**Wheeled police patrol robot: product brief**

**Who and why**
- City police want a street robot for pedestrian areas. It patrols, sends live video, makes announcements and takes calls for help.
- It should have an upright human outline, with police lamps seen from the front and both sides.

**Volume and cost**
- 100 a year.
- Works cost up to €25,000 each; tooling for the whole outer body up to €30,000.

**Size and mass**
- At most 1,100 mm long, 750 mm wide and 1,800 mm high.
- At most 125 kg, for van lifts.
- Main camera at least 1.25 m above the ground.

**Movement**
- 1.4 m/s on the flat; ramps to 8°.
- All wheels stay on the ground over 25 mm paving edges.
- 75 mm ground clearance at all times.
- Turns round within a 1.5 m wide path.
- The camera sees all round without the robot turning, half a turn in 4 s, and looks 25° up.

**Duty**
- 8 hours at an average of 190 W, from a 48 V supply.
- Charges unattended at the existing 48 V, 20 A docks. Their two sprung contacts stand 64 mm apart, 185 mm above the ground. Docking pushes with up to 200 N lengthways and 100 N sideways.

**Safety and environment**
- Outdoors all year, IP55 to IEC 60529.
- Stops short of a stair edge from full speed, and stops on touch at crawling speed.
- Emergency stop to ISO 13850.
- Stays upright when someone leans on it from the side with 150 N at 1.1 m.

**Who makes it**
- A small robot workshop: metalwork, wiring and final assembly.
- No money for hard moulds; two fitters build each robot.

**Design reasoning**

**What the street asks of the wheels**

I size the drives and arms at the 125 kg limit, so each of four wheels carries 125 × 9.81 / 4 = 307 N. The 8° ramp is the easy case: 171 N of slope and some 25 N of rolling drag need 7 N·m a wheel. Turning is harder, and it decides the layout.

With steered front wheels on a 520 mm wheelbase and 30° of lock, the outer rear wheel runs on a circle 2.35 m across, which fails the 1.5 m path. Two driven wheels with castors would turn, but a castor as large as the other tyres, 286 mm, sweeps more than 286 mm as it swivels. Two of them would fill the nose. So I drive all four wheels and steer by skidding. The farthest point from the turning centre is the bumper's corner, at √(515² + 285²) = 589 mm, so the robot turns within 1.18 m.

The price is torque and tyre wear. At a friction of 0.7, a turn on the spot takes at most 0.7 × 307 × 520/550 = 203 N at each tyre, or 29 N·m. A 400 W motor at 3,000 rpm gives 1.27 N·m; through 28:1 at 90 % that is 32 N·m continuous, with 60 N·m peak. The wheel then runs at 107 rpm, which is 1.6 m/s. The 1.3 N·m brake holds about 36 N·m at the wheel. At 182 mm long, opposite motors leave 12 mm between their tails.

I keep side loads out of the gearbox. Its shaft enters a keyed socket in a 20 mm C45 axle, which runs in two 6204 bearings in an aluminium housing. A skidding wheel puts 215 N sideways at 143 mm radius. With the wheel load, the outer bearing sees about 1.6 kN, against some 6.6 kN static rating. Bending stresses the axle to about 50 MPa at the hub's keyseat.

**Four wheels on uneven paving**

A rigid four-wheeled frame lifts a wheel on a 25 mm edge. Each wheel therefore gets its own 150 mm arm, cut from 10 mm steel, with 6° of swing each way: 15.7 mm up and down. One raised wheel twists the suspension by a quarter of the edge, about 6 mm a corner.

The 30 N/mm spring is squeezed from 89 to 76 mm, so it gives 390 N. At the wheel that is 390 × 82/150 = 213 N, enough for 87 kg of sprung mass. Rubber stops end the travel before the damper does.

The arms swing between pairs of 4 mm steel cheeks, 50 mm apart. A 50 × 30 × 3 tube closes each pair at the top and carries the body. Welded plate suits 100 a year: it needs a jig but no moulds. The pivot holes are reamed in line after welding, because welding moves them.

**Weight low, camera high**

The camera sits at 1,391 mm, so the heavy things go down. The 19 kg battery lies between the axles on a belly pan 110 mm above the road, and comes out from below. It holds 48 × 40 = 1,920 Wh, of which eight hours at 190 W take 1,520 Wh, or 79 %.

I expect the centre of mass below 520 mm. Leaning with 150 N at 1.1 m makes 165 N·m. A 113 kg robot resists with about 270 N·m, after allowing 30 mm for the lean on its springs.

Above the chassis the frame is welded aluminium. The 6 mm deck weighs about 4 kg; in steel it would be 12 kg, and those 8 kg would take most of the room left under the mass limit. The deck also carries off heat from the drivers, computer and converters. Air enters through filters in the tail and leaves through two fans in the rear hatch.

**A body without hard moulds**

The base cover is 660 mm wide and about 900 mm long. One injection mould of that size would use up the tooling money. Hand-laid glass fibre needs cheap tools but too many hours from two fitters. I vacuum form seven ASA shells and trim them on a router. The process asks for tapered walls, rounded edges and no undercuts, which gives the stacked, narrowing body. From the skirt up to the collar, each shell laps over the one below on a sealing strip, so rain runs outward.

Small shapes with bosses and recesses, such as the mask, pods, window frames and service lid, are sintered in PA12, which needs no tool. The pods give the outline its arms and hold side cameras. They don't move.

**Looking round**

The head turns on two 6808 bearings with 40 mm between them. A push of 100 N at eye height loads the upper one with 100 × 220 / 47 = 470 N. I estimate the head at 4 kg and 0.06 kg·m². Reaching 60° a second in a quarter of a second takes 0.25 N·m, plus seal drag. The geared motor and 3:1 belt give 3 N·m.

A 5 mm pin meets a 3.6 mm wall at 45 mm radius, which leaves 174° each way. The leads pass through a slip ring, so they don't twist.

The camera tilts 10° down and 30° up about a line close behind its window, so it keeps looking through the glass. Its 130 g hangs about 37 mm behind that line and needs 0.05 N·m; the servo gives 1 N·m.

**Stopping**

From 1.6 m/s, 0.05 s of reaction and 3.6 m/s² of braking take about 440 mm. With the arms at their rest height, four drop sensors look at the ground at least 550 mm beyond the points where the tyres touch it. A laser scanner on the front right corner slows the robot to 0.3 m/s when people are ahead. From there the same reaction takes 15 mm and braking 13 mm. The bumper gives 20 mm of that, and the hollow rubber of its safety edge has to give the rest.

The bar is pinned to one sliding rod and slotted on the other, so a blow at one end doesn't jam it. Its springs start at about 30 N each, and the safety edge trips at 20 N, before the bar moves.

A safety relay takes in the edge, scanner, drop sensors and stop button. Spring brakes can't keep to the lower braking limit of a ramp, so at the button the drives slow the robot first, which takes 0.05 + 1.6/3.6 = 0.49 s from full speed. After 0.7 s, slowed or not, the relay takes their torque off, drops the main contactor and closes the brakes.

**Leads, assembly and service**

Motor leads bow below the deck, as slack for the arms' droop. Leads enter the electrics bay through split grommets. The hatch comes 150 mm out while wired.

The fitters weld the chassis, then add bumper, arms and battery. The frame goes on with its deck units in place, then the pan unit. Shells follow from the bottom up, with the hatch after the torso, then head, lidar and wheels. The tail's service lid opens the way to the rear deck units without lifting a shell.

**Check against the brief**

- Size: met as drawn, 987 × 660 × 1,595 mm, contacts and bumper included. The safety edges that the sides still need have (750 − 660)/2 = 45 mm each, of which 28 mm must give: width to be checked with them.
- Mass: to be tested. My list of pieces comes to about 113 kg, which is the nominal figure.
- Camera height: met, 1,391 mm.
- Speed: met, 1.6 m/s.
- Ramps: torque met. A crest steeper than about 6° looks like a drop, so the relay mutes those sensors at mapped ramps. Stairs often lie beside a ramp, so before release the robot needs four more sensors that look down close beyond the tyres and stay live there, with its speed held to 0.3 m/s. Their aim, their leads' way through the deck and a larger safety relay have to be worked out, as all 14 plugs of this one are taken. Going down 8°, the forward tipping limit falls to about 3.5 m/s², so on any slope down of more than 3° the drives keep to 1 m/s and brake at 2 m/s², which stops the robot in 50 + 250 = 300 mm. From 0.3 m/s or less they brake at 3.6 m/s² there too, so that a stop on touch keeps to its 28 mm. That speed can lift the centre of mass by only 0.3²/(2 × 9.81) = 5 mm, and to tip down 8° it must rise by about 581 × (1 − cos 18.6°) = 30 mm. To be tested.
- Paving edges: met by travel: two diagonal wheels on the edge take 25/2 = 12.5 mm a corner, of 15.7 mm.
- Clearance: to be tested. The bumper's safety edge is lowest: with the nose pressed down and the tail up it is about 119 − 515 × 31.4/520 = 88 mm up, and the tyres' squash comes off that.
- Turning: met, 1.18 m.
- View: speed and tilt met; half a turn takes just over 3 s, and the camera looks 30° up. Its own field has to cover the 12° left behind: to be tested.
- Eight hours at 190 W on 48 V: met by capacity; ageing and cold to be tested.
- Docking: contact spacing and height met; the pushes to be tested. The 25 A fuse suits the docks' 20 A. A 15-cell LiFePO4 pack fills at 15 × 3.65 = 55 V: the police have yet to say whether the docks reach that.
- Outdoors all year: not shown. Such a pack mustn't be charged below 0 °C and has no heater, so it needs one; the bay's heat in summer has to be worked out.
- IP55: to be tested on body and head. The pods miss it: they have an open sound slot and a drain, so water reaches what they hold. The cameras are IP66; the fitters lacquer the two lamp boards there and fill all plugs in the pods with silicone grease. That leaves the miss open: the pods' openings need membranes or valves that keep out dust and jets.
- Stair edge: to be tested from full speed; missed beside mapped ramps, for want of the four sensors that stay live there.
- Emergency stop: to be tested, also with drives that fail to slow the robot, on the flat or on a ramp, where the spring brakes could tip it. The leading two alone brake with 2 × 36/0.143 = 503 N, and about 113 × 9.81 × 260/520 = 554 N tips it, less as the nose dips. Before release they must be made weaker or close on the trailing axle first; which has to be worked out.
- Stop on touch: to be tested at the front; missed at the sides and tail, which have no safety edge. Both need one before release, soft enough to give the 28 mm of a stop from 0.3 m/s. The tail's must leave room for the dock, or it would keep the contacts apart. What holds the side edges past the wheels, and how much room the docks leave, have to be worked out. The model still lacks these edges and the four extra drop sensors.
- Leaning: met for tipping on the estimated centre of mass; shell strength to be tested.
- Lamps: met for front and sides, with red lenses that face about 30° and blue ones about 70° to either side of straight ahead; nothing shines straight back.
- Live video, announcements and calls for help: the 4G router, loudspeaker, help button and pod microphones are drawn; picture and speech in street noise to be tested.
- Cost and tooling: not costed; before release the seven forming tools and the parts need quotes, and the fitters' hours a count. Formed shells, tool-free printing and bought drives serve them. In return, each robot's shells are fitted as a numbered set, so a spare shell needs fitting too.

design.py (build123d, millimetres) builds the pieces and their assembly, and ends with product, the parts list, where each made piece names the folder of its shop programs. Its other words: bodies: what moves as one, the first standing still; joins: how the copies of a body hold; joints: a tree, each at 0 in the pose drawn; stops: copies that meet at the end of a range; loops: pins that close a linkage; couples: gears, screws, belts and cables; rolls: how it runs on the floor; springs: their two ends; cables: drawn only; order: each copy with the way it comes from, and how far; show: about six seconds of the product at work; along: threaded on before the wire is fixed; yearly: how many are made in a year; spec: the ratings, loads, sizes and flows of such a product; drives: what moves each axis; tools: tool points with their payload. Part 1 of 4:

FILE: design.py
"""Wheeled police patrol robot: four sprung, driven wheels, a panning head and a tilting eye camera. It faces -y; its left is +x."""

import math
from functools import cache

from build123d import *


# ---- Skin. A row is one oval seam: height at y = 0, slope, half width, front, rear, fullness.
WALL = 3
SHELL_EDGE = 8
PAINTED = WALL + 0.06  # the wall with its paint
BOND = 0.1  # adhesive line
CORD, CORD_GROOVE = 2.5, (3.8, 2)  # square sealing cord, and its groove
SPONGE_CORD = 3  # square, in the same groove; soft, so that the plastic service lid does not bow between its screws
PRESS = 0.01  # interference of the bearing seats and dowels
EDGE_BREAK = 0.3  # on cut metal edges that a hand meets
BASE = ((125, -3, 330, 410, 492, 2.8), (265, -3, 313, 391, 484, 2.75), (403, -3, 281, 361, 461, 2.6))
SKIRT = ((400, -3, 286, 366, 467, 2.6), (687, 8.5, 209, 287, 263, 2.5))
SPACER_LONG = 35  # between the flanges of skirt and waist band
BAND = ((684, 8.5, 215, 293, 269, 2.5), (SKIRT[1][0] + (SPACER_LONG + WALL) / math.cos(math.radians(SKIRT[1][1])), 8.5, 202, 275, 257, 2.5))
TORSO = ((723, 8.5, 208, 281, 263, 2.5), (1167, 14.5, 152, 225, 231, 2.6))
COLLAR = ((1164, 14.5, 158, 231, 237, 2.6), (1184, 14.5, 146, 220, 222, 2.6))
LAPS = {"Skirt seal": (BASE, SKIRT, 5), "Band seal": (SKIRT, BAND, 6), "Torso seal": (BAND, TORSO, 9), "Collar seal": (TORSO, COLLAR, 10)}  # lower shell, upper shell, width
COLLAR_TOP, COLLAR_R, COLLAR_FLARE, COLLAR_EDGE, COLLAR_HOLE = 1232, 77, 33, 36, 54
BIB = ((-72, -194), (72, -194), (56, -60), (-56, -60))
BIB_HIGH = 7
BASE_OPENING, WAIST_OPENING, TORSO_OPENING = (410, 540, 150, -10), (290, 410, 80, -5), (190, 250, 40, 10)  # width, length, radius, middle
ARCH_R, ARCH_TOP, ARCHES = 168, 312, ((70, -110), (100, 227))  # bearing from the front, and place along the wall; they clear the tyres at full bump
TAIL_HEM, TAIL_WIDE = 135, 450  # the tail is trimmed to clear a kerb
COVER_SCREWS = [(x, y) for y, pitch in ((-314, 50), (364, 70)) for x in (-1.5 * pitch, -0.5 * pitch, 0.5 * pitch, 1.5 * pitch)]
WAIST_SCREWS = [(s * x, y) for x, y in ((45, -240), (172, 30), (55, 222)) for s in (-1, 1)]
TORSO_SCREWS = [(s * x, y) for x, y in ((50, -145), (112, 0), (50, 165)) for s in (-1, 1)]
SONAR_D, SONARS = 18, ((0, 0, 618), (90, -88, 622), (-90, 88, 622), (90, 160, 634), (-90, -160, 634))  # bearing, along, height
TAIL_SONARS = ((180, 110, 260), (180, -110, 260))  # low in the base cover, for reversing
LID_Z, LID, LID_R, LID_LEDGE, LID_FRAME = 520, (284, 178), 30, 18, (10, 9)  # service lid in the skirt's tail, its frame's lap and depth
LID_SCREWS = [(a * x, b * y) for x, y in ((135, 42), (55, 82)) for a in (-1, 1) for b in (-1, 1)]
SPEAKER_Z, GRILLE_D, GRILLE_RINGS = 344, 4, ((0, 1), (10, 6), (20, 12), (30, 18))
WINDOW, WINDOW_R, SCREEN = (174, 294), 6, (166, 286)
FRAME_GAP = 0.5  # all round the printed frames in the torso's windows; the adhesive fills it
SCREEN_AT, SCREEN_LEAN, SCREEN_DEEP = (0, -247, 940), 7.5, 27
HATCH_AT, HATCH_LEAN, HATCH_DEEP, HATCH_OPENING = (0, 249, 965), 4, 25, (130, 246, 6)
DISPLAY, GLASS_T = (178, 300, 12), 3
GLASS_RIB = (1.2, 2)  # the glass rests on it, and the adhesive round it is as thick, so that the bezel can grow past the glass
CLAMP_X, CLAMP_Y, CLAMP_GAP = 94, 90, 1.4
HATCH_SCREWS = [(x, 63 * k) for x in (-76, 76) for k in range(-2, 3)] + [(0, -135), (0, 135)]
STOP_AT, HELP_AT, KEY_AT, ISOLATOR_AT = (0, 95), (-32, 42), (32, 42), (0, -15)  # on the hatch
FANS_AT, FAN, FAN_HOLES, FILTER_T, FILTER_MAT = ((-34, -80), (34, -80)), 60, 50, 6, (60, 3)  # they blow out through the hatch
INLET_AT, INLET, INLET_FALL, INLETS_AT = (0, 350, 530), (140, 70, 6), 5, ((-34, 0), (34, 0))  # upright air inlets in a niche of the service lid, whose floor falls outward
BLUE_BEARING, BLUE = 67, ((14, 7), (14, 33), (-172, 33), (-160, 7))
RED_BEARING, RED = 34, ((-27, 7), (-47, 33), (-77, 33), (-57, 7))
WAIST_LAMPS = {"blue": (BLUE_BEARING, BLUE), "red": (RED_BEARING, RED)}
LAMP_BOARD, LAMP_HOLES, RED_BOARD, RED_HOLES = (88, 16, 1.6), 80, (44, 16, 1.6), 36
LAMP_PLUGS, LAMP_POST = (22, -3), 8  # the plugs on the boards' backs, and the posts under their screws
# A board behind the waist band: bearing, place along the wall, distance from the axis, and pitch of its screws
WAIST_BOARDS, WAIST_BOARD_UP = ((BLUE_BEARING, -22, 194, LAMP_HOLES), (BLUE_BEARING, -112, 194, LAMP_HOLES), (27, -24, 244, RED_HOLES)), 20
HOLDER_FOOT, HOLDER_LIP = (18, 6), 2.5  # the lamp holders' lip lies in a corner of the skirt's opening
CHARGE_Z, CHARGE_BLOCK, CHARGE_PLAY, CHARGE_FACE, CHARGE_BACK = 185, (170, 56), 1.5, 494, 472
CONTACT, CONTACT_X, CONTACT_SINK, CONTACT_RECESS, CONTACT_SLEEVE, CONTACT_FLOAT = (50, 44, 5), 32, 11.2, 2, (12, 17, 3), 0.3  # the sleeve's shank, flange and flange thickness
DOCK_X, DOCK_HIGH, DOCK_SCREW_X, DOCK_SINK = 92, 40, 72, 8  # the brackets that carry the contact block
SCANNER_AT, SCANNER_Z, SCANNER_D, SCANNER_HIGH, SCANNER_PCD = (-158, -409), 274, 72, 70, 60
SCANNER_BEARING, SCANNER_ALONG, SCANNER_BOLT_Z, SCANNER_BOLTS = -22, 5, 292, 56

# ---- Pods, in side view (y, z), and how far out their faces lie (z, x)
POD_KNEE, POD_BEVEL = 940, 9
SHOULDER = ((30, 1143), (-28, 1130), (-52, 1030), (-72, POD_KNEE), (66, POD_KNEE), (90, 1000), (104, 1090), (82, 1127))
FOREARM = ((66, POD_KNEE), (-72, POD_KNEE), (-62, 918), (-72, 752), (-30, 784), (34, 875))
SHOULDER_FACE, FOREARM_FACE, WRIST_FACE = ((POD_KNEE, 237), (1125, 219)), ((800, 232), (POD_KNEE, 237)), ((752, 212), (800, 232))
POD_CAMERA_AT, POD_CAMERA_D, POD_CAMERA_EARS = (25, 1052), 68, 42
POD_RECESS, POD_RECESS_DEEP = ((29, 1110), (2, 1098), (-23, 1049), (-6, 983), (30, 984), (74, 1022), (82, 1085)), 4  # the faceted dish round the camera
POD_SLOT_AT, POD_MICROPHONE, POD_DRAIN, POD_VENT = (-24, 866), (18, -73), (-50, 788), (5, 1119)
POD_LAMP_X, POD_LAMP = 189, ((-19, 46), (-19, -24), (19, -50), (19, 46))
SHOULDER_SCREWS, FOREARM_SCREWS, POD_CABLE, POD_HOLE = ((25, 1118), (-38, 970), (52, 985)), ((-5, 905), (-42, 835)), (8, 985), 18

# ---- Head. Outlines are (radius, z, corner radius).
CHIN_Z, HEAD_SEAM, HEAD_GAP, CROWN_Z, CROWN_HOLE = 1274, 1321, 2, 1492, 50
CHIN = ((0, CHIN_Z, 0), (72, CHIN_Z, 80), (173, 1302, 30), (177, HEAD_SEAM, 0))
CROWN = ((177, HEAD_SEAM, 0), (169, 1457, 66), (66, CROWN_Z, 60), (0, CROWN_Z, 0))
MASK_T = 2
MASK = ((0, 1372), (4.5, 1360), (7.5, 1335), (19, 1333), (31, 1340), (43, 1355), (52, 1368), (57, 1396), (63, 1426), (78, 1438), (62, 1450), (28, 1450), (0, 1450))  # bearing, z
EYE_X, EYE_Z, EYE_Y, EYE, EYE_GLASS = 63, 1391, -139, (60, 98), 48
EAR_BEARING, EAR_Z, EAR, EAR_BOARD_AT = 79, 1388, (58, 88), 148
FLUTES, FLUTE_PITCH, FLUTE_D, FLUTE_DEEP = 7, 2.4, 4, 0.6  # down the ear lenses; their pitch is in degrees
NECK_R, NECK_Z, NECK_WEB, NECK_VENTS_Z = 57, 1241, 6, 1260
NECK_SCREWS = [(x, y) for x in (-39, 39) for y in (-16, 16)]
HEAD_DISC, PLATE, HEAD_CHEEK_X, HEAD_CHEEK_T = 110, 6, 28, 5
TILT_Y, HORN_X, HORN_PCD = -123, -36, 16  # the tilt axis lies close behind the eye glass
SERVO_SCREWS = [(y, z) for y in (15, 31) for z in (-11, 11)]
CAMERA, CAMERA_BODY, CAMERA_LENS, CAMERA_SCREWS = 42, (12, 62), 6, (22, 46)  # its body lies behind the tilt axis, its lens ahead
CHEEK_TABS, CHEEK_TAB = (-22, 22), (12, 4)  # they place the head cheeks for welding
STAY_Z, STAY_T, STAY_HOLE, STAY_SCREWS = 1054, 2, 22, ((-21, 1040), (21, 1040))  # cable stay under the spindle
SLIP_RING, SLIP_RING_FLANGE, SLIP_RING_PCD, ROTOR, ROTOR_SLEEVE = (32, 56), (50, 5), 42, (16, 38), 16  # hangs from the stay, and its rotor stands in the spindle
CLIP_AT, CLIP_HIGH = (23, 1365), 4.5  # cable clips on the head cheeks
FOOT_D, FOOT_HIGH, FOOT_PCD, FOOT_SINK, CUP_Z, LIDAR_Z = 88, 22, 70, 11, 1500, 1523
LIDAR_D, LIDAR_STACK, LIDAR_PINS = 103, (19, 43, 10), 88.9
LIDAR_PIN, DIAMOND_LAND, DIAMOND_WIDE, DIAMOND_SHANK = (4, 10), 0.8, 3.4, 3  # a round and a diamond pin place the lidar
LIDAR_CABLE, LIDAR_PLUG_HOLE, LIDAR_SOCKET = (0, 15), 18, (12, 14)  # the hole passes an M12 plug
O_RING, O_RING_GROOVE = (78, 2), (2.7, 1.5)  # under the foot and under the lidar

# ---- Pan unit
PAN_RANGE, TILT_RANGE = 174, (-10, 30)
NECK_PLATE_Z, PAN_HOUSING_D, PAN_PCD = 1116, 78, 65
PAN_BEARING, PAN_BEARINGS_Z, PAN_SPAN = (40, 52, 7), 1168, 40  # 6808
PAN_SLIDE, PAN_SPIGOT = 0.015, (54, 4)  # only the upper inner ring is pressed; the other rings slide on and are clamped
SPINDLE_D, SPINDLE_BORE, SPINDLE_PCD, SPINDLE_Z, SPINDLE_TOP = 44, 22, 34, 1068, 1279
ENCODER_HIGH, PULLEY_Z, PULLEY_HIGH, BELT_Z, BELT_WIDE = 10, 1080, 26, 1083, 9
BELT_PITCH, PULLEY_TEETH, PINION_TEETH, PAN_MOTOR_Y, PAN_MOTOR_PCD = 3, 72, 24, 81, 35
PAN_KEY, PAN_KEY_Z, TENSION_SLOT = (5, 16), 1094, (3.4, 5.4)
NECK_RING_D, NECK_RING_HIGH, STOP_PIN, STOP_PIN_R, STOP_WALL = 100, 11, (5, 16), 45, 3.6

# ---- Running gear
TRACK, WHEELBASE, MIDDLE = 550, 520, 25
TYRE_D, TYRE_WIDE, RIM_D, TREADS = 286, 84, 152, 40
AXLE_Z = TYRE_D / 2
ARM_X, ARM_T, ARM_LONG, ARM_SWING = 199, 10, 150, 6
DAMPER_AT, DAMPER_LONG, DAMPER_STROKE, STOP_FROM_PIVOT, STOP_D = (68, 36), 115, 12, 75, 16  # the rubber stop ends the travel before the damper does
SPRING_SEATS = (21, 97)
FORK_BUSH_D = 10  # ISO 3547 wrapped bush, pressed into a reamed hole in the arm
FORK_PIN, FORK_HEAD, FORK_THREAD = (8, 20), (13, 5.5, 4), (6, 11)  # ISO 7379 shoulder screw, on which the damper's fork swings in that bush
PIN_D, BOSS_D, BOSS_LONG, BUSH = 16, 32, 45.5, (20, 24, 14, 2)
FORK_PLAY = 0.5  # of all that goes between the welded cheeks
HOUSING_D, HOUSING_FLANGE, GEAR_PCD, GEAR_SPIGOT = 58, 6, 70, 50  # the face of a 60 mm planetary gearbox
GEAR_X = ARM_X - ARM_T / 2 - HOUSING_FLANGE
WHEEL_BEARING, BEARINGS_AT, SEAL = (20, 47, 14), (36, 64), (32, 42, 7)  # 6204; along the axle from the gearbox face
HUB_AT = BEARINGS_AT[1] + WHEEL_BEARING[2]
HUB_FLANGE, HUB_LONG, HUB_PILOT, HUB_D, WHEEL_PCD, RIM_DISC = (10, 20), 27, 40, 90, 68, 5
AXLE_END, AXLE_KEY, AXLE_KEY_AT = 127, (6, 18), 94.2
RIM_WELL, CAP_AT, CAP_BARB, CAP_FINGERS, CAP_FINGER = 132, 128, (0.5, 3), 4, (26, 17, 2.5)

# ---- Chassis
RAIL, RAIL_LONG, DECK_Z = (50, 30, 3), 560, 340
CHEEK_T, CHEEK_LOW, CHEEK_TOP, CHEEK_END = 4, 112, 330, 357
INNER_X, OUTER_X = ARM_X - RAIL[0] / 2 - CHEEK_T, ARM_X + RAIL[0] / 2
CROSS, CROSS_Y, CROSS_Z = (30, 30, 2), 265, 308
SILL, SILL_Y, SILL_SCREWS = (30, 8), 190, (-120, 0, 120)
END_T, END_FLANGE, END_SHOULDER = 4, 36, 235
BATTERY, PAN_T, PAN_HALF, STRAPS_Y, STRAP_X, STRAP_GAP = (270, 348, 180), 2, 166, (-125, 125), 151, 2
DECK_SCREWS = [(x, y) for x in (-ARM_X, ARM_X) for y in (-230, 25, 280)]
BUMPER_Y, BUMPER_Z, BUMPER_LONG, BUMPER_BAR, BUMPER_TRAVEL = -435, 133, 570, (20, 25), 20
ROD_D, GUIDE_D, GUIDE_ENDS, GUIDE_BUSH = 12, 25, (30, -32), (17, 22, 12, 2)
ROD_X = INNER_X - GUIDE_D / 2  # the guides lie in the corners between front plate and cheeks
EDGE_SCREWS = (-260, -60, 60, 260)
SPEAKER_SCREWS, TOW_EYE, TOW_EYE_Z = 33, 24, 136
# Each drop sensor looks at the ground 550 mm beyond its tyre and just outside it; a stop from 1.6 m/s takes 440 mm.
DROP_X, DROP_Z, DROP_TILT, DROP_ROLL, DROP_SCREWS = 110, 136, 30, 60, 17

# ---- Body frame and electrics
POST, POST_VENT, LOWER_POSTS, UPPER_POSTS = (25, 2), (3, 40), (150, 140), (90, 105)
PANEL_Z, PANEL_HIGH, PANEL_T = 930, 280, 6
DECK_HOLES = [(x, y) for x in (-118, 118) for y in (-174, 220)] + [(125, 85)]
GROMMET_HOLE, GROMMET_PCD, DRAIN_HOLE, DRAIN_AT = 40, 22, 12, (0, 140)
# A grommet: the deck holes that it fills, and the cables in its five outer ways and its middle one
GROMMETS = {"Front right grommet": ((0,), (8, 5, 4, 5, 3, 4)), "Front left grommet": ((2,), (8, 3, 0, 4, 5, 0)), "Rear grommet": ((1, 3), (8, 5, 3, 3, 5, 0)), "Battery grommet": ((4,), (0, 7, 0, 0, 7, 0))}
MOTOR_LEAD_BOW = (120, 196, 165)  # a motor's lead bows out through here, as slack for the arm's droop: x, y from the middle, z
SPLASH, SPLASH_T, SPLASH_GAP = (432, 562, 161, BASE_OPENING[3]), 1.5, 5
# A unit: length, width, height, its four screws' half pitches, and the sockets in each of its two rows
CONTROLLER, COMPUTER, CONVERTER, RELAY, IMU = (160, 90, 36, 74, 32, 4), (220, 150, 60, 103, 55, 5), (100, 74, 32, 44, 26, 2), (170, 50, 50, 79, 16, 7), (60, 36, 18, 24, 11, 1)
CONTACTOR, FUSES, BRANCH_FUSES, DIODE = (84, 56, 56, 36, 16, 2), (140, 70, 34, 64, 24, 5), (100, 36, 24, 44, 11, 3), (84, 56, 24, 36, 20, 1)
ROUTER, AMPLIFIER = (130, 80, 30, 59, 14, 4), (100, 56, 24, 44, 18, 2)
CONTROLLER_SOCKETS = ("motor A", "stop", "CAN", "motor B", "encoder A", "minus", "plus", "encoder B")
BODY_BOARD, BODY_BOARD_AT, BODY_BOARD_HOLES, STANDOFF = (110, 70, 1.6), (0, 95), (50, 30), 8
BOARD_PLUGS = {name: (11.5 * (k % 8 - 3.5), 27 if k < 8 else -27) for k, name in enumerate((
    "left pod lamp", "pan motor", "help button", "tilt servo", "head lamps", "computer", "pan encoder", "right pod lamp",
    "left waist lamps", "left tail sonar", "supply", "left fan", "right fan", "sonars", "right tail sonar", "right waist lamps"))}

UP = (Align.CENTER, Align.CENTER, Align.MIN)
DOWN = (Align.CENTER, Align.CENTER, Align.MAX)


# ---- Shapes that several pieces share


def tan(degrees):
    return math.tan(math.radians(degrees))


def polar(radius, degrees):
    return radius * math.cos(math.radians(degrees)), radius * math.sin(math.radians(degrees))


def bolt_circle(diameter, count=4, start=45):
    return [polar(diameter / 2, start + 360 * k / count) for k in range(count)]


def corners(x, y):
    return [(a, b) for a in (-x, x) for b in (-y, y)]


def both_sides(half):
    return [*half, *((-x, y) for x, y in reversed(half))]


def seam(row, lift=0):
    """The plane of an oval seam."""
    return Plane((0, 0, row[0]), x_dir=(1, 0, 0), z_dir=(0, -tan(row[1]), 1)).offset(lift)


def facing(bearing, origin=(0, 0, 0), lean=0):
    """An upright plane that looks outward, so many degrees from the front toward the robot's left."""
    c, s = polar(1, bearing)
    return Plane(origin, x_dir=(c, s, 0), z_dir=(s, -c, tan(lean)))


def oval(z, slope, half, front, rear, fullness):
    points = []
    for k in range(48):
        c, s = polar(1, 90 + 7.5 * k)
        r = (abs(c) ** fullness + abs(s) ** fullness) ** (-1 / fullness)
        y = (rear - front) / 2 + (rear + front) / 2 * r * s
        points.append(Vector(half * r * c, y, z + y * tan(slope)))
    return points


@cache
def skin(rows, inset=0, edge=0):
    """The solid body within a shell's outer face, or inset from it; it runs on below the lowest seam."""
    rings = [oval(*row) for row in rows]

    def place(i, v):
        p = [ring[i % 48] for ring in rings]
        return p[0] + (p[1] - p[0]) * v if len(p) == 2 else p[0] * ((1 - v) * (1 - 2 * v)) + p[1] * (4 * v * (1 - v)) + p[2] * (v * (2 * v - 1))

    levels = [(0, seam(rows[0], -110 if rows is TORSO else -20)), (1, seam(rows[-1], -inset))]
    if len(rows) == 3:
        levels[1:1] = [(v, seam(rows[0], v * (rows[2][0] - rows[0][0]))) for v in (0.2, 0.47, 0.74)]
    sections = []
    for v, plane in levels:
        points = []
        for i in range(48):
            rise = place(i, v + 0.01) - place(i, v - 0.01)
            p = place(i, v) - (place(i + 1, v) - place(i - 1, v)).cross(rise).normalized() * inset
            points.append(p + rise * ((plane.origin - p).dot(plane.z_dir) / rise.dot(plane.z_dir)))
        ways = [(points[(i + 1) % 48] - points[i - 1]) * (2 / 3) - (points[(i + 2) % 48] - points[i - 2]) / 12 for i in range(48)]
        sections.append([Edge.make_spline([points[(i + k) % 48] for k in range(5)], [ways[i], ways[(i + 4) % 48]], parameters=[0, 1, 2, 3, 4], scale=False) for i in range(2, 48, 4)])
    wires = [Wire(edges) for edges in sections]
    body = Solid.make_loft(wires) if len(rows) == 3 else Solid(Shell([*map(Face.make_surface_from_curves, *sections), *map(Face, wires)]))
    return body.fillet(edge, body.faces().filter_by(GeomType.PLANE).sort_by(Axis.Z)[-1].edges()) if edge else body


def room(rows):
    """What a formed shell encloses: the shape of its tool."""
    return skin(rows, WALL, SHELL_EDGE - WALL)


@cache
def hull(rows):
    """A formed shell, trimmed at its lowest seam."""
    with BuildPart() as part:
        add(skin(rows, 0, SHELL_EDGE))
        add(room(rows), mode=Mode.SUBTRACT)
        split(bisect_by=seam(rows[0]))
    return part.part


@cache
def spot(rows, bearing, along, z):
    """The plane that touches a shell's outside at that place."""
    view = facing(bearing)
    start = view.from_local_coords((along, z, 800))
    point, normal = min(skin(rows).find_intersection_points(Axis(start, -view.z_dir)), key=lambda hit: (hit[0] - start).length)
    return Plane(point, x_dir=Vector(0, 0, 1).cross(normal), z_dir=normal)


def prism(plane, outline, start, end):
    return Solid.extrude(plane.offset(start) * outline.face(), plane.z_dir * (end - start))


def peg(plane, d, start, end, at=(0, 0)):
    return Solid.make_cylinder(d / 2, end - start, Plane(plane.from_local_coords((*at, start)), x_dir=plane.x_dir, z_dir=plane.z_dir))


def rounded(width, height, radius, at=(0, 0)):
    with BuildSketch(mode=Mode.PRIVATE) as sketch:
        with Locations(at):
            RectangleRounded(width, height, radius)
    return sketch.sketch


def outlined(points, radius=0, grow=0):
    """A polygon, moved out by grow, with its corners rounded."""
    with BuildSketch(mode=Mode.PRIVATE) as sketch:
        turn = sum(a[0] * b[1] - a[1] * b[0] for a, b in zip(points, (*points[1:], points[0])))
        Polygon(*(points if turn > 0 else points[::-1]), align=None)
        if grow:
            offset(amount=grow, kind=Kind.INTERSECTION)
        if radius:
            fillet(sketch.vertices(), radius)
    return sketch.sketch


def opening(size):
    return rounded(*size[:3], at=(0, size[3]))


def turned(*points):
    """A round body about z from its half section (radius, z)."""
    with BuildPart() as part:
        revolve(Plane.XZ * outlined(points).face(), Axis.Z)
    return part.part


def sleeve(bore, outside, length, edge=0.3):
    a, b = bore / 2, outside / 2
    return turned((a + edge, 0), (b - edge, 0), (b, edge), (b, length - edge), (b - edge, length), (a + edge, length), (a, length - edge), (a, edge)) if edge else turned((a, 0), (b, 0), (b, length), (a, length))


def folded(points, t, radius):
    """The section of a bent sheet, from the corners of its middle line."""
    def side(way):
        out = []
        for k, p in enumerate(map(Vector, points)):
            a = (p - Vector(points[k - 1])).normalized() if k else None
            b = (Vector(points[k + 1]) - p).normalized() if k + 1 < len(points) else None
            a, b = b if a is None else a, a if b is None else b
            left = Vector(-(a + b).Y, (a + b).X) / (1 + a.dot(b))
            out.append((p + left * (way * t / 2), a.cross(b).Z * way))
        return out

    marks = side(1) + side(-1)[::-1]
    face = outlined([(p.X, p.Y) for p, _ in marks]).face()
    for p, turn in marks:
        if abs(turn) > 1e-6:
            face = face.fillet_2d(radius if turn > 0 else radius + t, [face.vertices().sort_by_distance(p)[0]])
    return face


def holes(d, places):
    """Round holes in the open sketch."""
    with Locations(*places):
        Circle(d / 2, mode=Mode.SUBTRACT)


def bores(plane, d, start, end, places=((0, 0),)):
    """Round holes in the open part."""
    add([peg(plane, d, start, end, at) for at in places], mode=Mode.SUBTRACT)


# ---- Formed shells

SCREEN_PLANE, HATCH_PLANE, CHARGE_PLANE = facing(0, SCREEN_AT, SCREEN_LEAN), facing(180, HATCH_AT, HATCH_LEAN), facing(180, (0, 0, CHARGE_Z))
GRILLE = [p for r, count in GRILLE_RINGS for p in bolt_circle(2 * r, count, 90)]


def arches():
    """The four wheel arches, each as the plane it is cut from and its outline."""
    return [(facing(s * bearing), rounded(2 * ARCH_R, 4 * ARCH_R, ARCH_R - 12, (s * along, ARCH_TOP - 2 * ARCH_R))) for bearing, along in ARCHES for s in (-1, 1)]


def scanner_spots():
    """Where the scanner's two bolts and its cable pass through the base cover."""
    return [spot(BASE, SCANNER_BEARING, SCANNER_ALONG + u, z) for u, z in ((-SCANNER_BOLTS, SCANNER_BOLT_Z), (SCANNER_BOLTS, SCANNER_BOLT_Z), (0, SCANNER_Z + 14))]


def base_holes():
    nose = spot(BASE, 0, 0, SPEAKER_Z)
    return [*zip(scanner_spots(), (5.5, 5.5, 16)), *((nose.shift_origin(nose.from_local_coords(p)), GRILLE_D) for p in GRILLE), *((spot(BASE, *at), SONAR_D) for at in TAIL_SONARS)]


def tail_cuts():
    """The window round the contact block, and the trim under it."""
    return [rounded(*(size + 2 * CHARGE_PLAY for size in CHARGE_BLOCK), WINDOW_R + CHARGE_PLAY), rounded(TAIL_WIDE, 80, 10, (0, TAIL_HEM - 40 - CHARGE_Z))]


def make_base_cover():
    top = seam(BASE[-1])
    with BuildPart() as part:
        add(hull(BASE))
        add(prism(top, opening(BASE_OPENING), -8, 2), mode=Mode.SUBTRACT)
        add([prism(plane, outline, 230, 450) for plane, outline in arches()], mode=Mode.SUBTRACT)
        add([prism(CHARGE_PLANE, outline, 400, 520) for outline in tail_cuts()], mode=Mode.SUBTRACT)
        add([peg(plane, d, -8, 3) for plane, d in base_holes()], mode=Mode.SUBTRACT)
        bores(top, 5, -8, 2, COVER_SCREWS)
    return part.part


LID_PLANE = spot(SKIRT, 180, 0, LID_Z)


def lid_outline(grow=0):
    return rounded(LID[0] + 2 * grow, LID[1] + 2 * grow, LID_R + grow)


@cache
def lid_spots():
    """The planes that touch the skirt at the lid's screws."""
    starts = [LID_PLANE.from_local_coords((*at, 10)) for at in LID_SCREWS]
    hits = [min(skin(SKIRT).find_intersection_points(Axis(p, -LID_PLANE.z_dir)), key=lambda hit: (hit[0] - p).length) for p in starts]
    return [Plane(point, z_dir=normal) for point, normal in hits]


def make_skirt():
    top = seam(SKIRT[-1])
    with BuildPart() as part:
        add(hull(SKIRT))
        add(prism(LID_PLANE, lid_outline(), -70, 10), mode=Mode.SUBTRACT)
        add(prism(top, opening(WAIST_OPENING), -8, 2), mode=Mode.SUBTRACT)
        add([peg(spot(SKIRT, *at), SONAR_D, -8, 3) for at in SONARS], mode=Mode.SUBTRACT)
        bores(top, 4.5, -8, 2, WAIST_SCREWS)
    return part.part


def waist_window(colour, side, grow=0):
    """A lamp's window in the waist band: its plane and its outline."""
    bearing, points = WAIST_LAMPS[colour]
    return Plane(seam(BAND[0]).location * facing(side * bearing).location), outlined([(side * u, v) for u, v in points], 3 + grow, grow)


def waist_windows():
    return [waist_window(colour, side) for colour in WAIST_LAMPS for side in (-1, 1)]


BAND_FLANGE = seam(SKIRT[-1], SPACER_LONG)


def make_waist_band():
    with BuildPart() as part:
        add(hull(BAND))
        add(prism(BAND_FLANGE, opening(WAIST_OPENING), -8, 5), mode=Mode.SUBTRACT)
        add([prism(plane, outline, 190, 330) for plane, outline in waist_windows()], mode=Mode.SUBTRACT)
        bores(BAND_FLANGE, 4.5, -8, 5, WAIST_SCREWS)
    return part.part


def pod_spots(places, side):
    return [spot(TORSO, 90 * side, y * side, z) for y, z in places]


def torso_holes():
    return [(plane, d) for places, d in ((SHOULDER_SCREWS + FOREARM_SCREWS, 4.5), ((POD_CABLE,), POD_HOLE)) for side in (-1, 1) for plane in pod_spots(places, side)]


def make_torso():
    top = seam(TORSO[-1])
    with BuildPart() as part:
        add(hull(TORSO))
        add(prism(top, opening(TORSO_OPENING), -8, 2), mode=Mode.SUBTRACT)
        add([prism(plane, rounded(*WINDOW, WINDOW_R), -40, 10) for plane in (SCREEN_PLANE, HATCH_PLANE)], mode=Mode.SUBTRACT)
        add([peg(plane, d, -8, 3) for plane, d in torso_holes()], mode=Mode.SUBTRACT)
        bores(top, 4.5, -8, 2, TORSO_SCREWS)
    return part.part


def collar_body(inset):
    """The sloping cap, the bib on its front and the cone under the neck."""
    top, deck, low = COLLAR_TOP - inset, seam(COLLAR[-1], -inset), 1135
    r = COLLAR_R - inset * tan(45 - COLLAR_FLARE / 2)
    cone = turned((0, low), (r + (top - low) * tan(COLLAR_FLARE), low), (r, top), (0, top))
    cone = cone.fillet(COLLAR_EDGE - inset, cone.faces().sort_by(Axis.Z)[-1].edges()).split(deck.offset(-4))
    grow = -inset * tan(30)
    bib = Solid.make_loft([deck.offset(h) * outlined(BIB, 14 + g, g).face().outer_wire() for h, g in ((-3, grow + (BIB_HIGH + 3) * tan(30)), (BIB_HIGH, grow))], ruled=True)
    bib = bib.fillet(7 - inset, bib.faces().sort_by(Axis((0, 0, 0), deck.z_dir))[-1].edges())
    with BuildPart() as part:
        add([skin(COLLAR, inset, SHELL_EDGE - inset), bib, cone])
    return part.part


def collar_hull():
    with BuildPart() as part:
        add(collar_body(0))
        add(collar_body(WALL), mode=Mode.SUBTRACT)
        split(bisect_by=seam(COLLAR[0]))
    return part.part


def make_collar():
    with BuildPart() as part:
        add(collar_hull())
        bores(Plane.XY.offset(COLLAR_TOP), COLLAR_HOLE, -8, 2)
        bores(Plane.XY.offset(COLLAR_TOP), 4.5, -8, 2, bolt_circle(PAN_PCD))
    return part.part


@cache
def bowl(outline, inset=0):
    """The solid body within the chin or the crown; it runs on past the head's seam."""
    points = [Vector(r, z) for r, z, _ in outline]
    rim = 0 if outline is CROWN else -1
    points[rim] += (points[rim] - points[1 if outline is CROWN else -2]).normalized() * 20
    ways = [(b - a).normalized() for a, b in zip(points, points[1:])]
    points = [p + Vector(-(a + b).Y, (a + b).X) * (inset / (1 + a.dot(b))) for p, a, b in zip(points, [ways[0], *ways], [*ways, ways[-1]])]
    face = outlined([(p.X, p.Y) for p in points] + [(0, points[rim].Y)]).face()
    for p, (_, _, radius) in zip(points, outline):
        if radius:
            face = face.fillet_2d(radius - inset, [face.vertices().sort_by_distance(p)[0]])
    with BuildPart() as part:
        revolve(Plane.XZ * face, Axis.Z)
    return part.part.solid().rotate(Axis.Z, 90)


def hood(outline):
    """The chin or the crown as formed, trimmed at the head's seam."""
    with BuildPart() as part:
        add(bowl(outline))
        add(bowl(outline, WALL), mode=Mode.SUBTRACT)
        split(bisect_by=Plane.XY.offset(HEAD_SEAM + HEAD_GAP * (outline is CROWN)), keep=Keep.TOP if outline is CROWN else Keep.BOTTOM)
    return part.part


def make_chin():
    with BuildPart() as part:
        add(hood(CHIN))
        bores(Plane.XY.offset(CHIN_Z), SPINDLE_D + 2, -2, 8)
        bores(Plane.XY.offset(CHIN_Z), 4.5, -2, 8, NECK_SCREWS)
    return part.part


def eye_outline(grow, x=0, z=0):
    return rounded(EYE[0] + 2 * grow, EYE[1] + 2 * grow, EYE[0] / 2 - 1 + grow, (x, z))


def ear_outline(grow=0):
    return rounded(EAR[0] + 2 * grow, EAR[1] + 2 * grow, 10 + grow, (0, EAR_Z))


def crown_windows():
    return [(facing(0), eye_outline(2.5, s * EYE_X, EYE_Z)) for s in (-1, 1)] + [(facing(s * EAR_BEARING), ear_outline()) for s in (-1, 1)]


def make_crown():
    with BuildPart() as part:
        add(hood(CROWN))
        add([prism(plane, outline, 100, 200) for plane, outline in crown_windows()], mode=Mode.SUBTRACT)
        bores(Plane.XY.offset(CROWN_Z), CROWN_HOLE, -8, 2)
        bores(Plane.XY.offset(CROWN_Z), 4.5, -8, 2, bolt_circle(FOOT_PCD, 4, 0) + FOOT_PINS)
    return part.part


# ---- Printed trim and formed lenses


def lamp_posts(plane, places, length=45):
    """Posts for the screws of a lamp board that lies on this plane."""
    with BuildPart() as part:
        add([peg(plane, 7, 0, length, at) for at in places])
        bores(plane, 2.3, 0, 8.6, places)
    return part.part


def mask_cone():
    """The mask's outline, carried out through the head's wall from a point behind the neck's axis."""
    points = []
    for bearing, z in MASK:
        hit = max(p.X for p, _ in bowl(CROWN).find_intersection_points(Axis((0, 0, z), (1, 0, 0))))
        y, x = polar(hit, bearing)
        points.append((x * 240 / (40 + y), (z - EYE_Z) * 240 / (40 + y)))
    face = outlined(points[:-1] + [(-x, z) for x, z in points[-2:0:-1]], 7).face()
    return Solid.make_loft([facing(0, (0, 40 - 240 * f, EYE_Z)) * face.outer_wire().transform_geometry(Matrix([[f, 0, 0, 0], [0, f, 0, 0], [0, 0, f, 0]])) for f in (0.2, 1)], ruled=True)


def make_mask():
    front, floor = facing(0), -EYE_Y
    with BuildPart() as part:
        add(bowl(CROWN, -MASK_T - BOND))
        add(bowl(CROWN, -BOND), mode=Mode.SUBTRACT)
        add(mask_cone(), mode=Mode.INTERSECT)
        for x in (-EYE_X, EYE_X):
            add(prism(front, eye_outline(2, x, EYE_Z), floor - 4, 200) & bowl(CROWN, -MASK_T))
            add(prism(front, eye_outline(0, x, EYE_Z), floor, 200), mode=Mode.SUBTRACT)
            add(prism(front, rounded(52, 68, 20, (x, EYE_Z)), floor - 5, 200), mode=Mode.SUBTRACT)
        add(lamp_posts(front.offset(floor - 13), [(EYE_X, EYE_Z + s * LAMP_HOLES / 2) for s in (-1, 1)], 10))
    return part.part


def make_lamp_eye():
    with BuildPart() as part:
        extrude(eye_outline(-BOND), 3)
    return part.part


def make_camera_eye():
    with BuildPart() as part:
        extrude(eye_outline(-BOND), 3)
        Hole(EYE_GLASS / 2 + BOND)
    return part.part


def flute_lines():
    """The middle line of each flute in an ear lens, from below the lens to above it."""
    low, high = (Vector(0, -r, z) for r, z, _ in CROWN[:2])
    out = (high - low).cross(Vector(1, 0, 0)).normalized() * (FLUTE_DEEP - FLUTE_D / 2)
    return [[(low + (high - low) * f + out).rotate(Axis.Z, FLUTE_PITCH * (k - (FLUTES - 1) / 2)) for f in (0.1, 0.85)] for k in range(FLUTES)]


def make_ear_lens():
    with BuildPart() as part:
        add(prism(facing(0), ear_outline(-BOND), 100, 200) & bowl(CROWN))
        add(bowl(CROWN, WALL), mode=Mode.SUBTRACT)
        add([peg(Plane(a, z_dir=b - a), FLUTE_D, 0, (b - a).length) for a, b in flute_lines()], mode=Mode.SUBTRACT)
    return part.part


def make_ear_holder():
    """Bonded behind an ear's window, it is the lens's ledge and carries the lamp board."""
    front = facing(0)
    with BuildPart() as part:
        add(prism(front, ear_outline(6) - rounded(EAR[0] - 6, EAR[1] - 18, 7, (0, EAR_Z)), 100, 200))
        add(bowl(CROWN, 2 * WALL), mode=Mode.SUBTRACT)
        add(lamp_posts(front.offset(EAR_BOARD_AT), [(0, EAR_Z + s * LAMP_HOLES / 2) for s in (-1, 1)]))
        add(bowl(CROWN, WALL + BOND), mode=Mode.INTERSECT)
    return part.part


def make_rim_tab():
    """Bonded inside the chin, it centres the crown."""
    with BuildPart() as part:
        add(bowl(CHIN, WALL + BOND).split(Plane.XY.offset(HEAD_SEAM - 1), Keep.BOTTOM))
        r = CHIN[-1][0] - WALL
        add(turned((0, HEAD_SEAM - 3), (r - 0.8, HEAD_SEAM - 3), (r - 0.8, HEAD_SEAM + 4), (r - 2.5, HEAD_SEAM + 8), (0, HEAD_SEAM + 8)))
        bores(Plane.XY, 2 * r - 13, CHIN_Z, CROWN_Z)
        add(prism(facing(0), rounded(40, 20, 2, (0, HEAD_SEAM - 1)), 150, 200), mode=Mode.INTERSECT)
    return part.part


def make_neck():
    """Turns with the head; its skirt overlaps the neck ring against rain, and the stop pin runs in the groove of a block inside until it meets the wall across it."""
    web, low = CHIN_Z - NECK_WEB, NECK_Z + 4
    wall = prism(Plane.XY, rounded(STOP_WALL, 12, 0.5, (0, -STOP_PIN_R)), low, web)
    groove = sleeve(2 * STOP_PIN_R - STOP_PIN[0] - 1.6, 2 * STOP_PIN_R + STOP_PIN[0] + 1.6, 7, 0).moved(Pos(0, 0, low))
    with BuildPart() as part:
        add(turned((NECK_R - WALL, NECK_Z), (NECK_R, NECK_Z), (NECK_R, web - 1), (NECK_R + 6, CHIN_Z - 1), (NECK_R + 6, CHIN_Z), (SPINDLE_D / 2 + 0.5, CHIN_Z), (SPINDLE_D / 2 + 0.5, web), (NECK_R - WALL, web)))
        fillet([e for e in part.edges().filter_by(GeomType.CIRCLE) if abs(e.center().Z - web + 1) < 0.01], 8)
        add([prism(Plane.XY, rounded(24, 20, 2, (0, -STOP_PIN_R)), low, web + 1) - groove, wall])
        bores(Plane.XY, 4.5, web, CHIN_Z, NECK_SCREWS)
        add([peg(facing(bearing), 5, NECK_R - 4, NECK_R + 4, (0, NECK_VENTS_Z)) for bearing in (45, 135, 225, 315)], mode=Mode.SUBTRACT)
    return part.part


def waist_lens(colour, side):
    plane, outline = waist_window(colour, side, -BOND)
    with BuildPart() as part:
        add(prism(plane, outline, 190, 330) & skin(BAND))
        add(skin(BAND, WALL), mode=Mode.SUBTRACT)
    return part.part


def make_left_blue_lens():
    return waist_lens("blue", 1)


def make_right_blue_lens():
    return mirrored(make_left_blue_lens())


def make_left_red_lens():
    return waist_lens("red", 1)


def make_right_red_lens():
    return mirrored(make_left_red_lens())


def waist_boards(side):
    """The back of each lamp board on one side of the waist."""
    return [Plane(seam(BAND[0]).location * facing(side * bearing).location * Pos(side * u, WAIST_BOARD_UP, out)) for bearing, u, out, _ in WAIST_BOARDS]


@cache
def make_left_lamp_holder():
    """Stands on the skirt's flange, so that the waist band lifts off without a lead."""
    flange, half, (wide, thick) = seam(SKIRT[-1], BOND), LAMP_POST / 2, HOLDER_FOOT
    posts = [board.shift_origin(board.from_local_coords((s * pitch / 2, 0))) for board, (*_, pitch) in zip(waist_boards(1), WAIST_BOARDS) for s in (-1, 1)]
    foot = [tuple(flange.to_local_coords(posts[k].from_local_coords((u, 0, w))))[:2] for k, u, w in ((1, half, 0), (2, -half, 0), (5, half, 0), (4, -half, 0), (4, -half, -wide), (2, half, -wide), (1, half, -wide))]
    with BuildPart() as part:
        add([prism(post, rounded(LAMP_POST, 30, 2, (0, half - 15)), -11, 0) for post in posts])
        split(bisect_by=flange)
        add(prism(flange, outlined(foot), 0, thick))
        add(prism(flange, outlined(foot) & offset(opening(WAIST_OPENING), -BOND, mode=Mode.PRIVATE), -HOLDER_LIP, 0))
        add([peg(post, 2.3, -8.6, 0) for post in posts], mode=Mode.SUBTRACT)
    return part.part


def make_right_lamp_holder():
    return mirrored(make_left_lamp_holder())


def mirrored(left):
    with BuildPart() as part:
        add(left)
        mirror(about=Plane.YZ, mode=Mode.REPLACE)
    return part.part


def drawn_on(plane, piece):
    """A piece of a shell, with that plane as its own xy."""
    with BuildPart() as part:
        add(piece.transform_shape(plane.forward_transform))
    return part.part


def torso_frame(plane, back):
    """A frame that fills a window of the torso flush, with a flange that is bonded behind the wall."""
    with BuildPart() as part:
        add(prism(plane, rounded(*(size - 2 * FRAME_GAP for size in WINDOW), WINDOW_R - FRAME_GAP), -back, 10) & skin(TORSO))
        add(prism(plane, rounded(2 * CLAMP_X + 10, DISPLAY[1] + 6, 10), -back, 10) & skin(TORSO, WALL + BOND))
    return part.part


GLASS_DEEP = SCREEN_DEEP + GLASS_RIB[1]
DISPLAY_DEEP = GLASS_DEEP + GLASS_T + DISPLAY[2]
CLAMP_DEEP = DISPLAY_DEEP + CLAMP_GAP


def make_screen_bezel():
    with BuildPart() as part:
        add(torso_frame(SCREEN_PLANE, CLAMP_DEEP))
        add(prism(SCREEN_PLANE, rounded(DISPLAY[0] + 1, DISPLAY[1] + 1, 2), -50, -SCREEN_DEEP), mode=Mode.SUBTRACT)
        add(prism(SCREEN_PLANE, rounded(*(size + 2 * GLASS_RIB[0] for size in SCREEN), 3 + GLASS_RIB[0]), -GLASS_DEEP, -SCREEN_DEEP))
        add(prism(SCREEN_PLANE, rounded(*SCREEN, 3), -50, 10), mode=Mode.SUBTRACT)
        bores(SCREEN_PLANE, 2.3, -CLAMP_DEEP, 9 - CLAMP_DEEP, corners(CLAMP_X, CLAMP_Y))
    return drawn_on(SCREEN_PLANE, part.part)


def cord_track(size, wide):
    """The outline of a sealing cord, or of its groove, round an opening."""
    grown = lambda g: rounded(size[0] + 2 * g, size[1] + 2 * g, size[2] + g)
    return grown(4 + wide / 2) - grown(4 - wide / 2)


LID_OPENING, LID_SEAT = (LID[0] - 2 * LID_LEDGE, LID[1] - 2 * LID_LEDGE, LID_R - LID_LEDGE), WALL + BOND


def lid_patch(outline, outer, inner):
    """The part of an outline that lies between two depths under the skirt's outer face."""
    with BuildPart() as part:
        add(prism(LID_PLANE, outline, -70, 10) & skin(SKIRT, outer))
        add(skin(SKIRT, inner), mode=Mode.SUBTRACT)
    return part.part


INLET_PLANE = facing(180, INLET_AT)
INLET_SCREWS = [(x + a, y + b) for x, y in INLETS_AT for a, b in corners(FAN_HOLES / 2, FAN_HOLES / 2)]


def niche(grow):
    """The room in front of the air inlets, or that room with its walls."""
    face = INLET_PLANE.offset(-grow) * rounded(INLET[0] + 2 * grow, INLET[1] + 2 * grow, INLET[2] + grow).face()
    return Solid.extrude(face, Vector(0, 1, -tan(INLET_FALL)) * 70) + Solid.extrude(face, Vector(0, 70, 0))


def make_service_lid():
    """Lies flush in the skirt, opens the way to the units on the deck, and lets the cooling air in above them."""
    with BuildPart() as part:
        add(lid_patch(lid_outline(-0.6), 0, LID_SEAT - 0.05))
        add(niche(WALL) & skin(SKIRT, 1))
        add(niche(0), mode=Mode.SUBTRACT)
        bores(INLET_PLANE, FAN - 4, -WALL, 0, INLETS_AT)
        bores(INLET_PLANE, 4.5, -WALL, 0, INLET_SCREWS)
        add([peg(plane, 4.5, -6, 3) for plane in lid_spots()], mode=Mode.SUBTRACT)
    return drawn_on(LID_PLANE, part.part)


def make_service_frame():
    with BuildPart() as part:
        add(lid_patch(lid_outline(LID_FRAME[0]) - rounded(*LID_OPENING), LID_SEAT, LID_SEAT + LID_FRAME[1]))
        add(lid_patch(cord_track(LID_OPENING, CORD_GROOVE[0]), 0, LID_SEAT + CORD_GROOVE[1]), mode=Mode.SUBTRACT)
        add([peg(plane, 5, -LID_SEAT - LID_FRAME[1] - 1, 0) for plane in lid_spots()], mode=Mode.SUBTRACT)
    return drawn_on(LID_PLANE, part.part)


def make_hatch_frame():
    with BuildPart() as part:
        add(torso_frame(HATCH_PLANE, HATCH_DEEP + 12))
        add(prism(HATCH_PLANE, rounded(*SCREEN, 3), -HATCH_DEEP, 10), mode=Mode.SUBTRACT)
        add(prism(HATCH_PLANE, rounded(*HATCH_OPENING), -50, 10), mode=Mode.SUBTRACT)
        add(prism(HATCH_PLANE, cord_track(HATCH_OPENING, CORD_GROOVE[0]), -HATCH_DEEP - CORD_GROOVE[1], 0), mode=Mode.SUBTRACT)
        bores(HATCH_PLANE, 5, -HATCH_DEEP - 12, -HATCH_DEEP, HATCH_SCREWS)
    return drawn_on(HATCH_PLANE, part.part)


CONTACT_PLACES, DOCK_SCREWS = ([(-x, 0), (x, 0)] for x in (CONTACT_X, DOCK_SCREW_X))


def make_contact_block():
    """Screwed to the chassis, it stands free in the cover's window."""
    with BuildPart() as part:
        add(prism(CHARGE_PLANE, rounded(*CHARGE_BLOCK, WINDOW_R), CHARGE_BACK, CHARGE_FACE))
        add([prism(CHARGE_PLANE, rounded(CONTACT[0] + 0.6, CONTACT[1] + 0.6, 4, at), CHARGE_FACE - CONTACT_RECESS, CHARGE_FACE) for at in CONTACT_PLACES], mode=Mode.SUBTRACT)
        bores(CHARGE_PLANE, CONTACT_SLEEVE[0] + 0.5, CHARGE_BACK, CHARGE_FACE, CONTACT_PLACES)
        bores(CHARGE_PLANE, 5.5, CHARGE_BACK, CHARGE_FACE, DOCK_SCREWS)
        bores(CHARGE_PLANE, 11, CHARGE_FACE - DOCK_SINK, CHARGE_FACE, DOCK_SCREWS)
    return part.part


def make_scanner_mount():
    """A cup for the 2D scanner on a saddle that follows the base cover."""
    view, floor = facing(SCANNER_BEARING), Plane.XY.offset(SCANNER_Z)
    *bolts, cable = scanner_spots()
    with BuildPart() as part:
        add(prism(view, rounded(2 * SCANNER_BOLTS + 22, 36, 16, (SCANNER_ALONG, SCANNER_BOLT_Z)), 330, 460) & skin(BASE, -4))
        add(peg(floor, SCANNER_D + 8, -20, 40, SCANNER_AT))
        add(prism(view, rounded(62, 54, 4, (SCANNER_ALONG, SCANNER_Z + 10)), 370, 435))
        add([peg(plane, 14, -2, 5) for plane in bolts])
        add(skin(BASE, -0.05), mode=Mode.SUBTRACT)
        bores(floor, SCANNER_D + 1, 0, 70, [SCANNER_AT])
        seat = Plane((*SCANNER_AT, SCANNER_Z)).rotated((0, 0, SCANNER_BEARING))
        bores(seat, 3.4, -20, 0, bolt_circle(SCANNER_PCD))
        add([prism(seat.rotated((0, 0, a)), rounded(22, 11, 5, (SCANNER_PCD / 2 + 6, 0)), -20, -5) for a in (45, 135, 225, 315)], mode=Mode.SUBTRACT)
        bores(seat, 6, -20, 0)  # drain
        add([peg(plane, 5.5, -3, 8) for plane in bolts] + [peg(cable, 16, -3, 36)], mode=Mode.SUBTRACT)
    return part.part


# ---- Shoulder pods


def pod_face(line):
    """The plane of a pod's outer face on the robot's left; its x runs to the rear."""
    (z0, x0), (z1, x1) = line
    return Plane((x0, 0, z0), x_dir=(0, 1, 0), z_dir=(z1 - z0, 0, x0 - x1))


def on_pod(line, y, z):
    (z0, x0), (z1, x1) = line
    return pod_face(line).shift_origin((x0 + (x1 - x0) * (z - z0) / (z1 - z0), y, z))


def pod_body(outline, faces, inset):
    """A pod's half, with bevelled edges; it runs on past the knee."""
    way = -30 if outline is SHOULDER else 30
    points = [Vector(p) for p in outline]
    for k, p in enumerate(points):
        if outline[k][1] == POD_KNEE:
            q = next(Vector(o) for o in (outline[k - 1], outline[(k + 1) % len(outline)]) if o[1] != POD_KNEE)
            points[k] = p + (p - q) * (way / (p - q).Y)
    face = pod_face(faces[0]).offset(-inset)

    def ring(grow, plane):
        wire = outlined([(p.X, p.Y) for p in points], 0, grow).face().outer_wire()
        flat = [e.position_at(0) for e in wire.order_edges()]
        return Wire.make_polygon([(plane.origin.X - ((p.X - plane.origin.Y) * plane.z_dir.Y + (p.Y - plane.origin.Z) * plane.z_dir.Z) / plane.z_dir.X, p.X, p.Y) for p in flat])

    bevel = POD_BEVEL - 0.6 * inset
    body = Solid.make_loft([ring(-inset, Plane.YZ.offset(130 - inset)), ring(-inset, face.offset(-bevel)), ring(-inset - bevel, face)], ruled=True)
    for line in faces[1:]:
        body = body.split(pod_face(line).offset(-inset), Keep.BOTTOM)
    return body


def pod_half(outline, faces, screws):
    with BuildPart() as part:
        add(pod_body(outline, faces, 0))
        add(pod_body(outline, faces, WALL), mode=Mode.SUBTRACT)
        for plane in pod_spots(screws, 1):
            add(peg(plane, 11, -3, 90) & pod_body(outline, faces, 1))
            bores(plane, 3.4, -3, 13)
        split(bisect_by=Plane.XY.offset(POD_KNEE), keep=Keep.TOP if outline is SHOULDER else Keep.BOTTOM)
        add(skin(TORSO, -0.05), mode=Mode.SUBTRACT)
    return part.part


def pod_lamp_plane():
    (y0, z0), (y1, z1) = SHOULDER[1:3]
    return Plane((POD_LAMP_X, (y0 + y1) / 2, (z0 + z1) / 2), x_dir=(1, 0, 0), z_dir=(0, z1 - z0, y0 - y1))


POD_EYE = on_pod(SHOULDER_FACE, *POD_CAMERA_AT).offset(-POD_RECESS_DEEP)

@cache
def make_left_shoulder():
    eye, lamp = POD_EYE, pod_lamp_plane()
    dish = [tuple(eye.to_local_coords(on_pod(SHOULDER_FACE, *p).origin))[:2] for p in POD_RECESS]
    ears = [(s * POD_CAMERA_EARS, 0) for s in (-1, 1)]
    with BuildPart() as part:
        add(pod_half(SHOULDER, (SHOULDER_FACE,), SHOULDER_SCREWS))
        add(prism(eye, outlined(dish, 0, WALL), -WALL, POD_RECESS_DEEP - 1))
        extrude(eye.offset(POD_RECESS_DEEP) * outlined(dish), -POD_RECESS_DEEP, taper=45, mode=Mode.SUBTRACT)
        bores(on_pod(SHOULDER_FACE, *POD_VENT), 3, -4, 1)
        add([peg(eye, 8, -12, -1, at) for at in ears])
        bores(eye, 2.3, -12, -3, ears)
        bores(eye, POD_CAMERA_D + 0.6, -12, 1)
        add([prism(lamp, rounded(16, 11, 1, (0, s * (LAMP_HOLES / 2 + 2))), -10, -1) for s in (-1, 1)])
        add(prism(lamp, outlined(POD_LAMP, 4, 0.2), -1.5, 1), mode=Mode.SUBTRACT)
        add(prism(lamp, outlined(POD_LAMP, 3, -3), -4, 1), mode=Mode.SUBTRACT)
        add(prism(lamp, rounded(10, 4, 1.9, POD_MICROPHONE), -8, 3), mode=Mode.SUBTRACT)
    return part.part


def make_right_shoulder():
    return mirrored(make_left_shoulder())


@cache
def make_left_forearm():
    with BuildPart() as part:
        add(pod_half(FOREARM, (FOREARM_FACE, WRIST_FACE), FOREARM_SCREWS))
        add(prism(on_pod(FOREARM_FACE, *POD_SLOT_AT), rounded(34, 5, 2), -4, 1), mode=Mode.SUBTRACT)  # sound slot
        bores(on_pod(WRIST_FACE, *POD_DRAIN), 4, -4, 1)
    return part.part


def make_right_forearm():
    return mirrored(make_left_forearm())


def make_pod_lens():
    with BuildPart() as part:
        extrude(outlined(POD_LAMP, 4), 3)
    return part.part


def make_hub_cap():
    """Its four fingers snap into a groove of the rim, and the skirt between them centres it."""
    r, low, (barb, ramp), (wide, long, t) = RIM_WELL / 2 - 0.3, RIM_AT + RIM_DISC, CAP_BARB, CAP_FINGER
    with BuildPart() as part:
        add(turned((r - t, low), (r - 0.4, low), (r + 0.3 + barb, low + ramp), (r + 0.3 + barb, low + ramp + 1), (r, low + ramp + 1.8), (r - t, low + ramp + 1.8)))
        with BuildSketch(Plane.XY.offset(low)), PolarLocations(r, CAP_FINGERS):
            Rectangle(12, wide)
        extrude(amount=long, mode=Mode.INTERSECT)
        add(turned((r - t, low), (r - 0.4, low), (r, low + 1), (r, CAP_AT - 1), (r - 3, CAP_AT + t), (0, CAP_AT + t), (0, CAP_AT), (r - 6, CAP_AT), (r - t, CAP_AT - 3.5)))
        with Locations((0, 0, low)), PolarLocations(r, CAP_FINGERS), GridLocations(0, wide + 3, 1, 2):
            Box(12, 3, long, align=UP, mode=Mode.SUBTRACT)
        with Locations(Rot(0, 0, 180 / CAP_FINGERS) * Pos(r, 0, CAP_AT - 5)):
            Box(3, 8, 2, align=UP, mode=Mode.SUBTRACT)  # for a blade that prises it off
    return part.part


# ---- Chassis. Cheeks are drawn with x along the robot from its middle, and y up

PIVOT_Y = WHEELBASE / 2 - ARM_LONG
STOP_Y, DAMPER_Y, DAMPER_Z = PIVOT_Y + STOP_FROM_PIVOT, WHEELBASE / 2 - DAMPER_AT[0], AXLE_Z + DAMPER_AT[1]
CHEEK_BOLTS = [(s * y, z) for y, z in ((STOP_Y, AXLE_Z), (DAMPER_Y, DAMPER_Z + DAMPER_LONG)) for s in (-1, 1)]
CHEEK_PIVOTS = [(s * PIVOT_Y, AXLE_Z) for s in (-1, 1)]
RAIL_NUTS = [y - MIDDLE for x, y in DECK_SCREWS if x > 0]


def box_tube(width, height, wall):
    with BuildSketch(mode=Mode.PRIVATE) as sketch:
        RectangleRounded(width, height, 1.5 * wall)
        RectangleRounded(width - 2 * wall, height - 2 * wall, wall / 2, mode=Mode.SUBTRACT)
    return sketch.sketch


def make_rail():
    with BuildPart() as part:
        extrude(box_tube(*RAIL), RAIL_LONG / 2, both=True)
        bores(Plane.XZ, 9, -RAIL[1] / 2, -5, [(0, z) for z in RAIL_NUTS])
    return part.part


def make_cross_tube():
    with BuildPart() as part:
        extrude(box_tube(*CROSS), INNER_X, both=True)
    return part.part


def cheek(outline, slots=()):
    with BuildPart() as part:
        with BuildSketch():
            add(outlined(both_sides(outline), 4))
            add([rounded(270, 104, 24, (0, 232)), *slots], mode=Mode.SUBTRACT)
            holes(8.5, CHEEK_BOLTS)
            holes(PIN_D, CHEEK_PIVOTS)
        extrude(amount=CHEEK_T)
    return part.part


def make_inner_cheek():
    return cheek(((CHEEK_END, CHEEK_LOW), (CHEEK_END, END_SHOULDER), (290, CHEEK_TOP)), [rounded(70, 180, 34, (s * WHEELBASE / 2, AXLE_Z - 36)) for s in (-1, 1)])


def make_outer_cheek():
    return cheek(((STOP_Y + 18, AXLE_Z - 22), (STOP_Y + 18, 225), (DAMPER_Y + 36, CHEEK_TOP)))


def make_sill():
    with BuildPart() as part:
        with BuildSketch():
            Rectangle(2 * INNER_X, SILL[0])
            holes(6, [(x, 0) for x in SILL_SCREWS])
        extrude(amount=SILL[1])
    return part.part


COVER_FLANGE = seam(BASE[-1], -WALL)


def end_plate(way, half, cuts, taps=()):
    """Closes the chassis at one end; the base cover is screwed to its flange."""
    y = MIDDLE + way * (CHEEK_END + END_T / 2)
    middle = COVER_FLANGE.offset(-END_T / 2)
    top = lambda at: (at, middle.origin.Z + (at - middle.origin.Y) * tan(BASE[-1][1]))
    wall = facing(0, (0, y, 0))
    with BuildPart() as part:
        extrude(Plane.YZ * folded([(y, CHEEK_LOW), top(y), top(y - way * END_FLANGE)], END_T, END_T), 200, both=True)
        add(prism(wall, outlined(both_sides(((INNER_X + 8, CHEEK_LOW), (INNER_X + 8, END_SHOULDER + 5), (half, 335), (half, 450))), 4), -60, 60), mode=Mode.INTERSECT)
        add([prism(wall, cut, -5, 5) for cut in cuts], mode=Mode.SUBTRACT)
        for d, places in taps:
            bores(wall, d, -5, 5, places)
        bores(COVER_FLANGE, 4, -END_T - 1, 1, [(x, at) for x, at in COVER_SCREWS if at * way > 0])
    return part.part


FRONT_Y, REAR_Y = (MIDDLE + way * (CHEEK_END + END_T) for way in (-1, 1))
DROP_FEET = [Pos(s * DROP_X, DROP_Z) * Rot(0, 0, s * DROP_ROLL) for s in (-1, 1)]
DROP_TAPS = [tuple((foot * Pos(s * DROP_SCREWS, 0)).position)[:2] for foot in DROP_FEET for s in (-1, 1)]
SPEAKER_TAPS = [(x, SPEAKER_Z + z) for x, z in corners(SPEAKER_SCREWS, SPEAKER_SCREWS)]
LUG_LONG, LUG_HIGH, LEAD_HOLE = 11, 13, 12
LEAD_HOLES = [(x, CHARGE_Z - LUG_LONG) for x in (-CONTACT_X, CONTACT_X)]


def make_front_plate():
    windows = [rounded(110, 84, 20, (x, 222)) for x in (-70, 70)]
    return end_plate(-1, 96, windows, ((4, DROP_TAPS + SPEAKER_TAPS), (GUIDE_D + 0.3, [(x, BUMPER_Z) for x in (-ROD_X, ROD_X)]), (70, [(0, SPEAKER_Z)]), (TOW_EYE, [(0, TOW_EYE_Z)])))
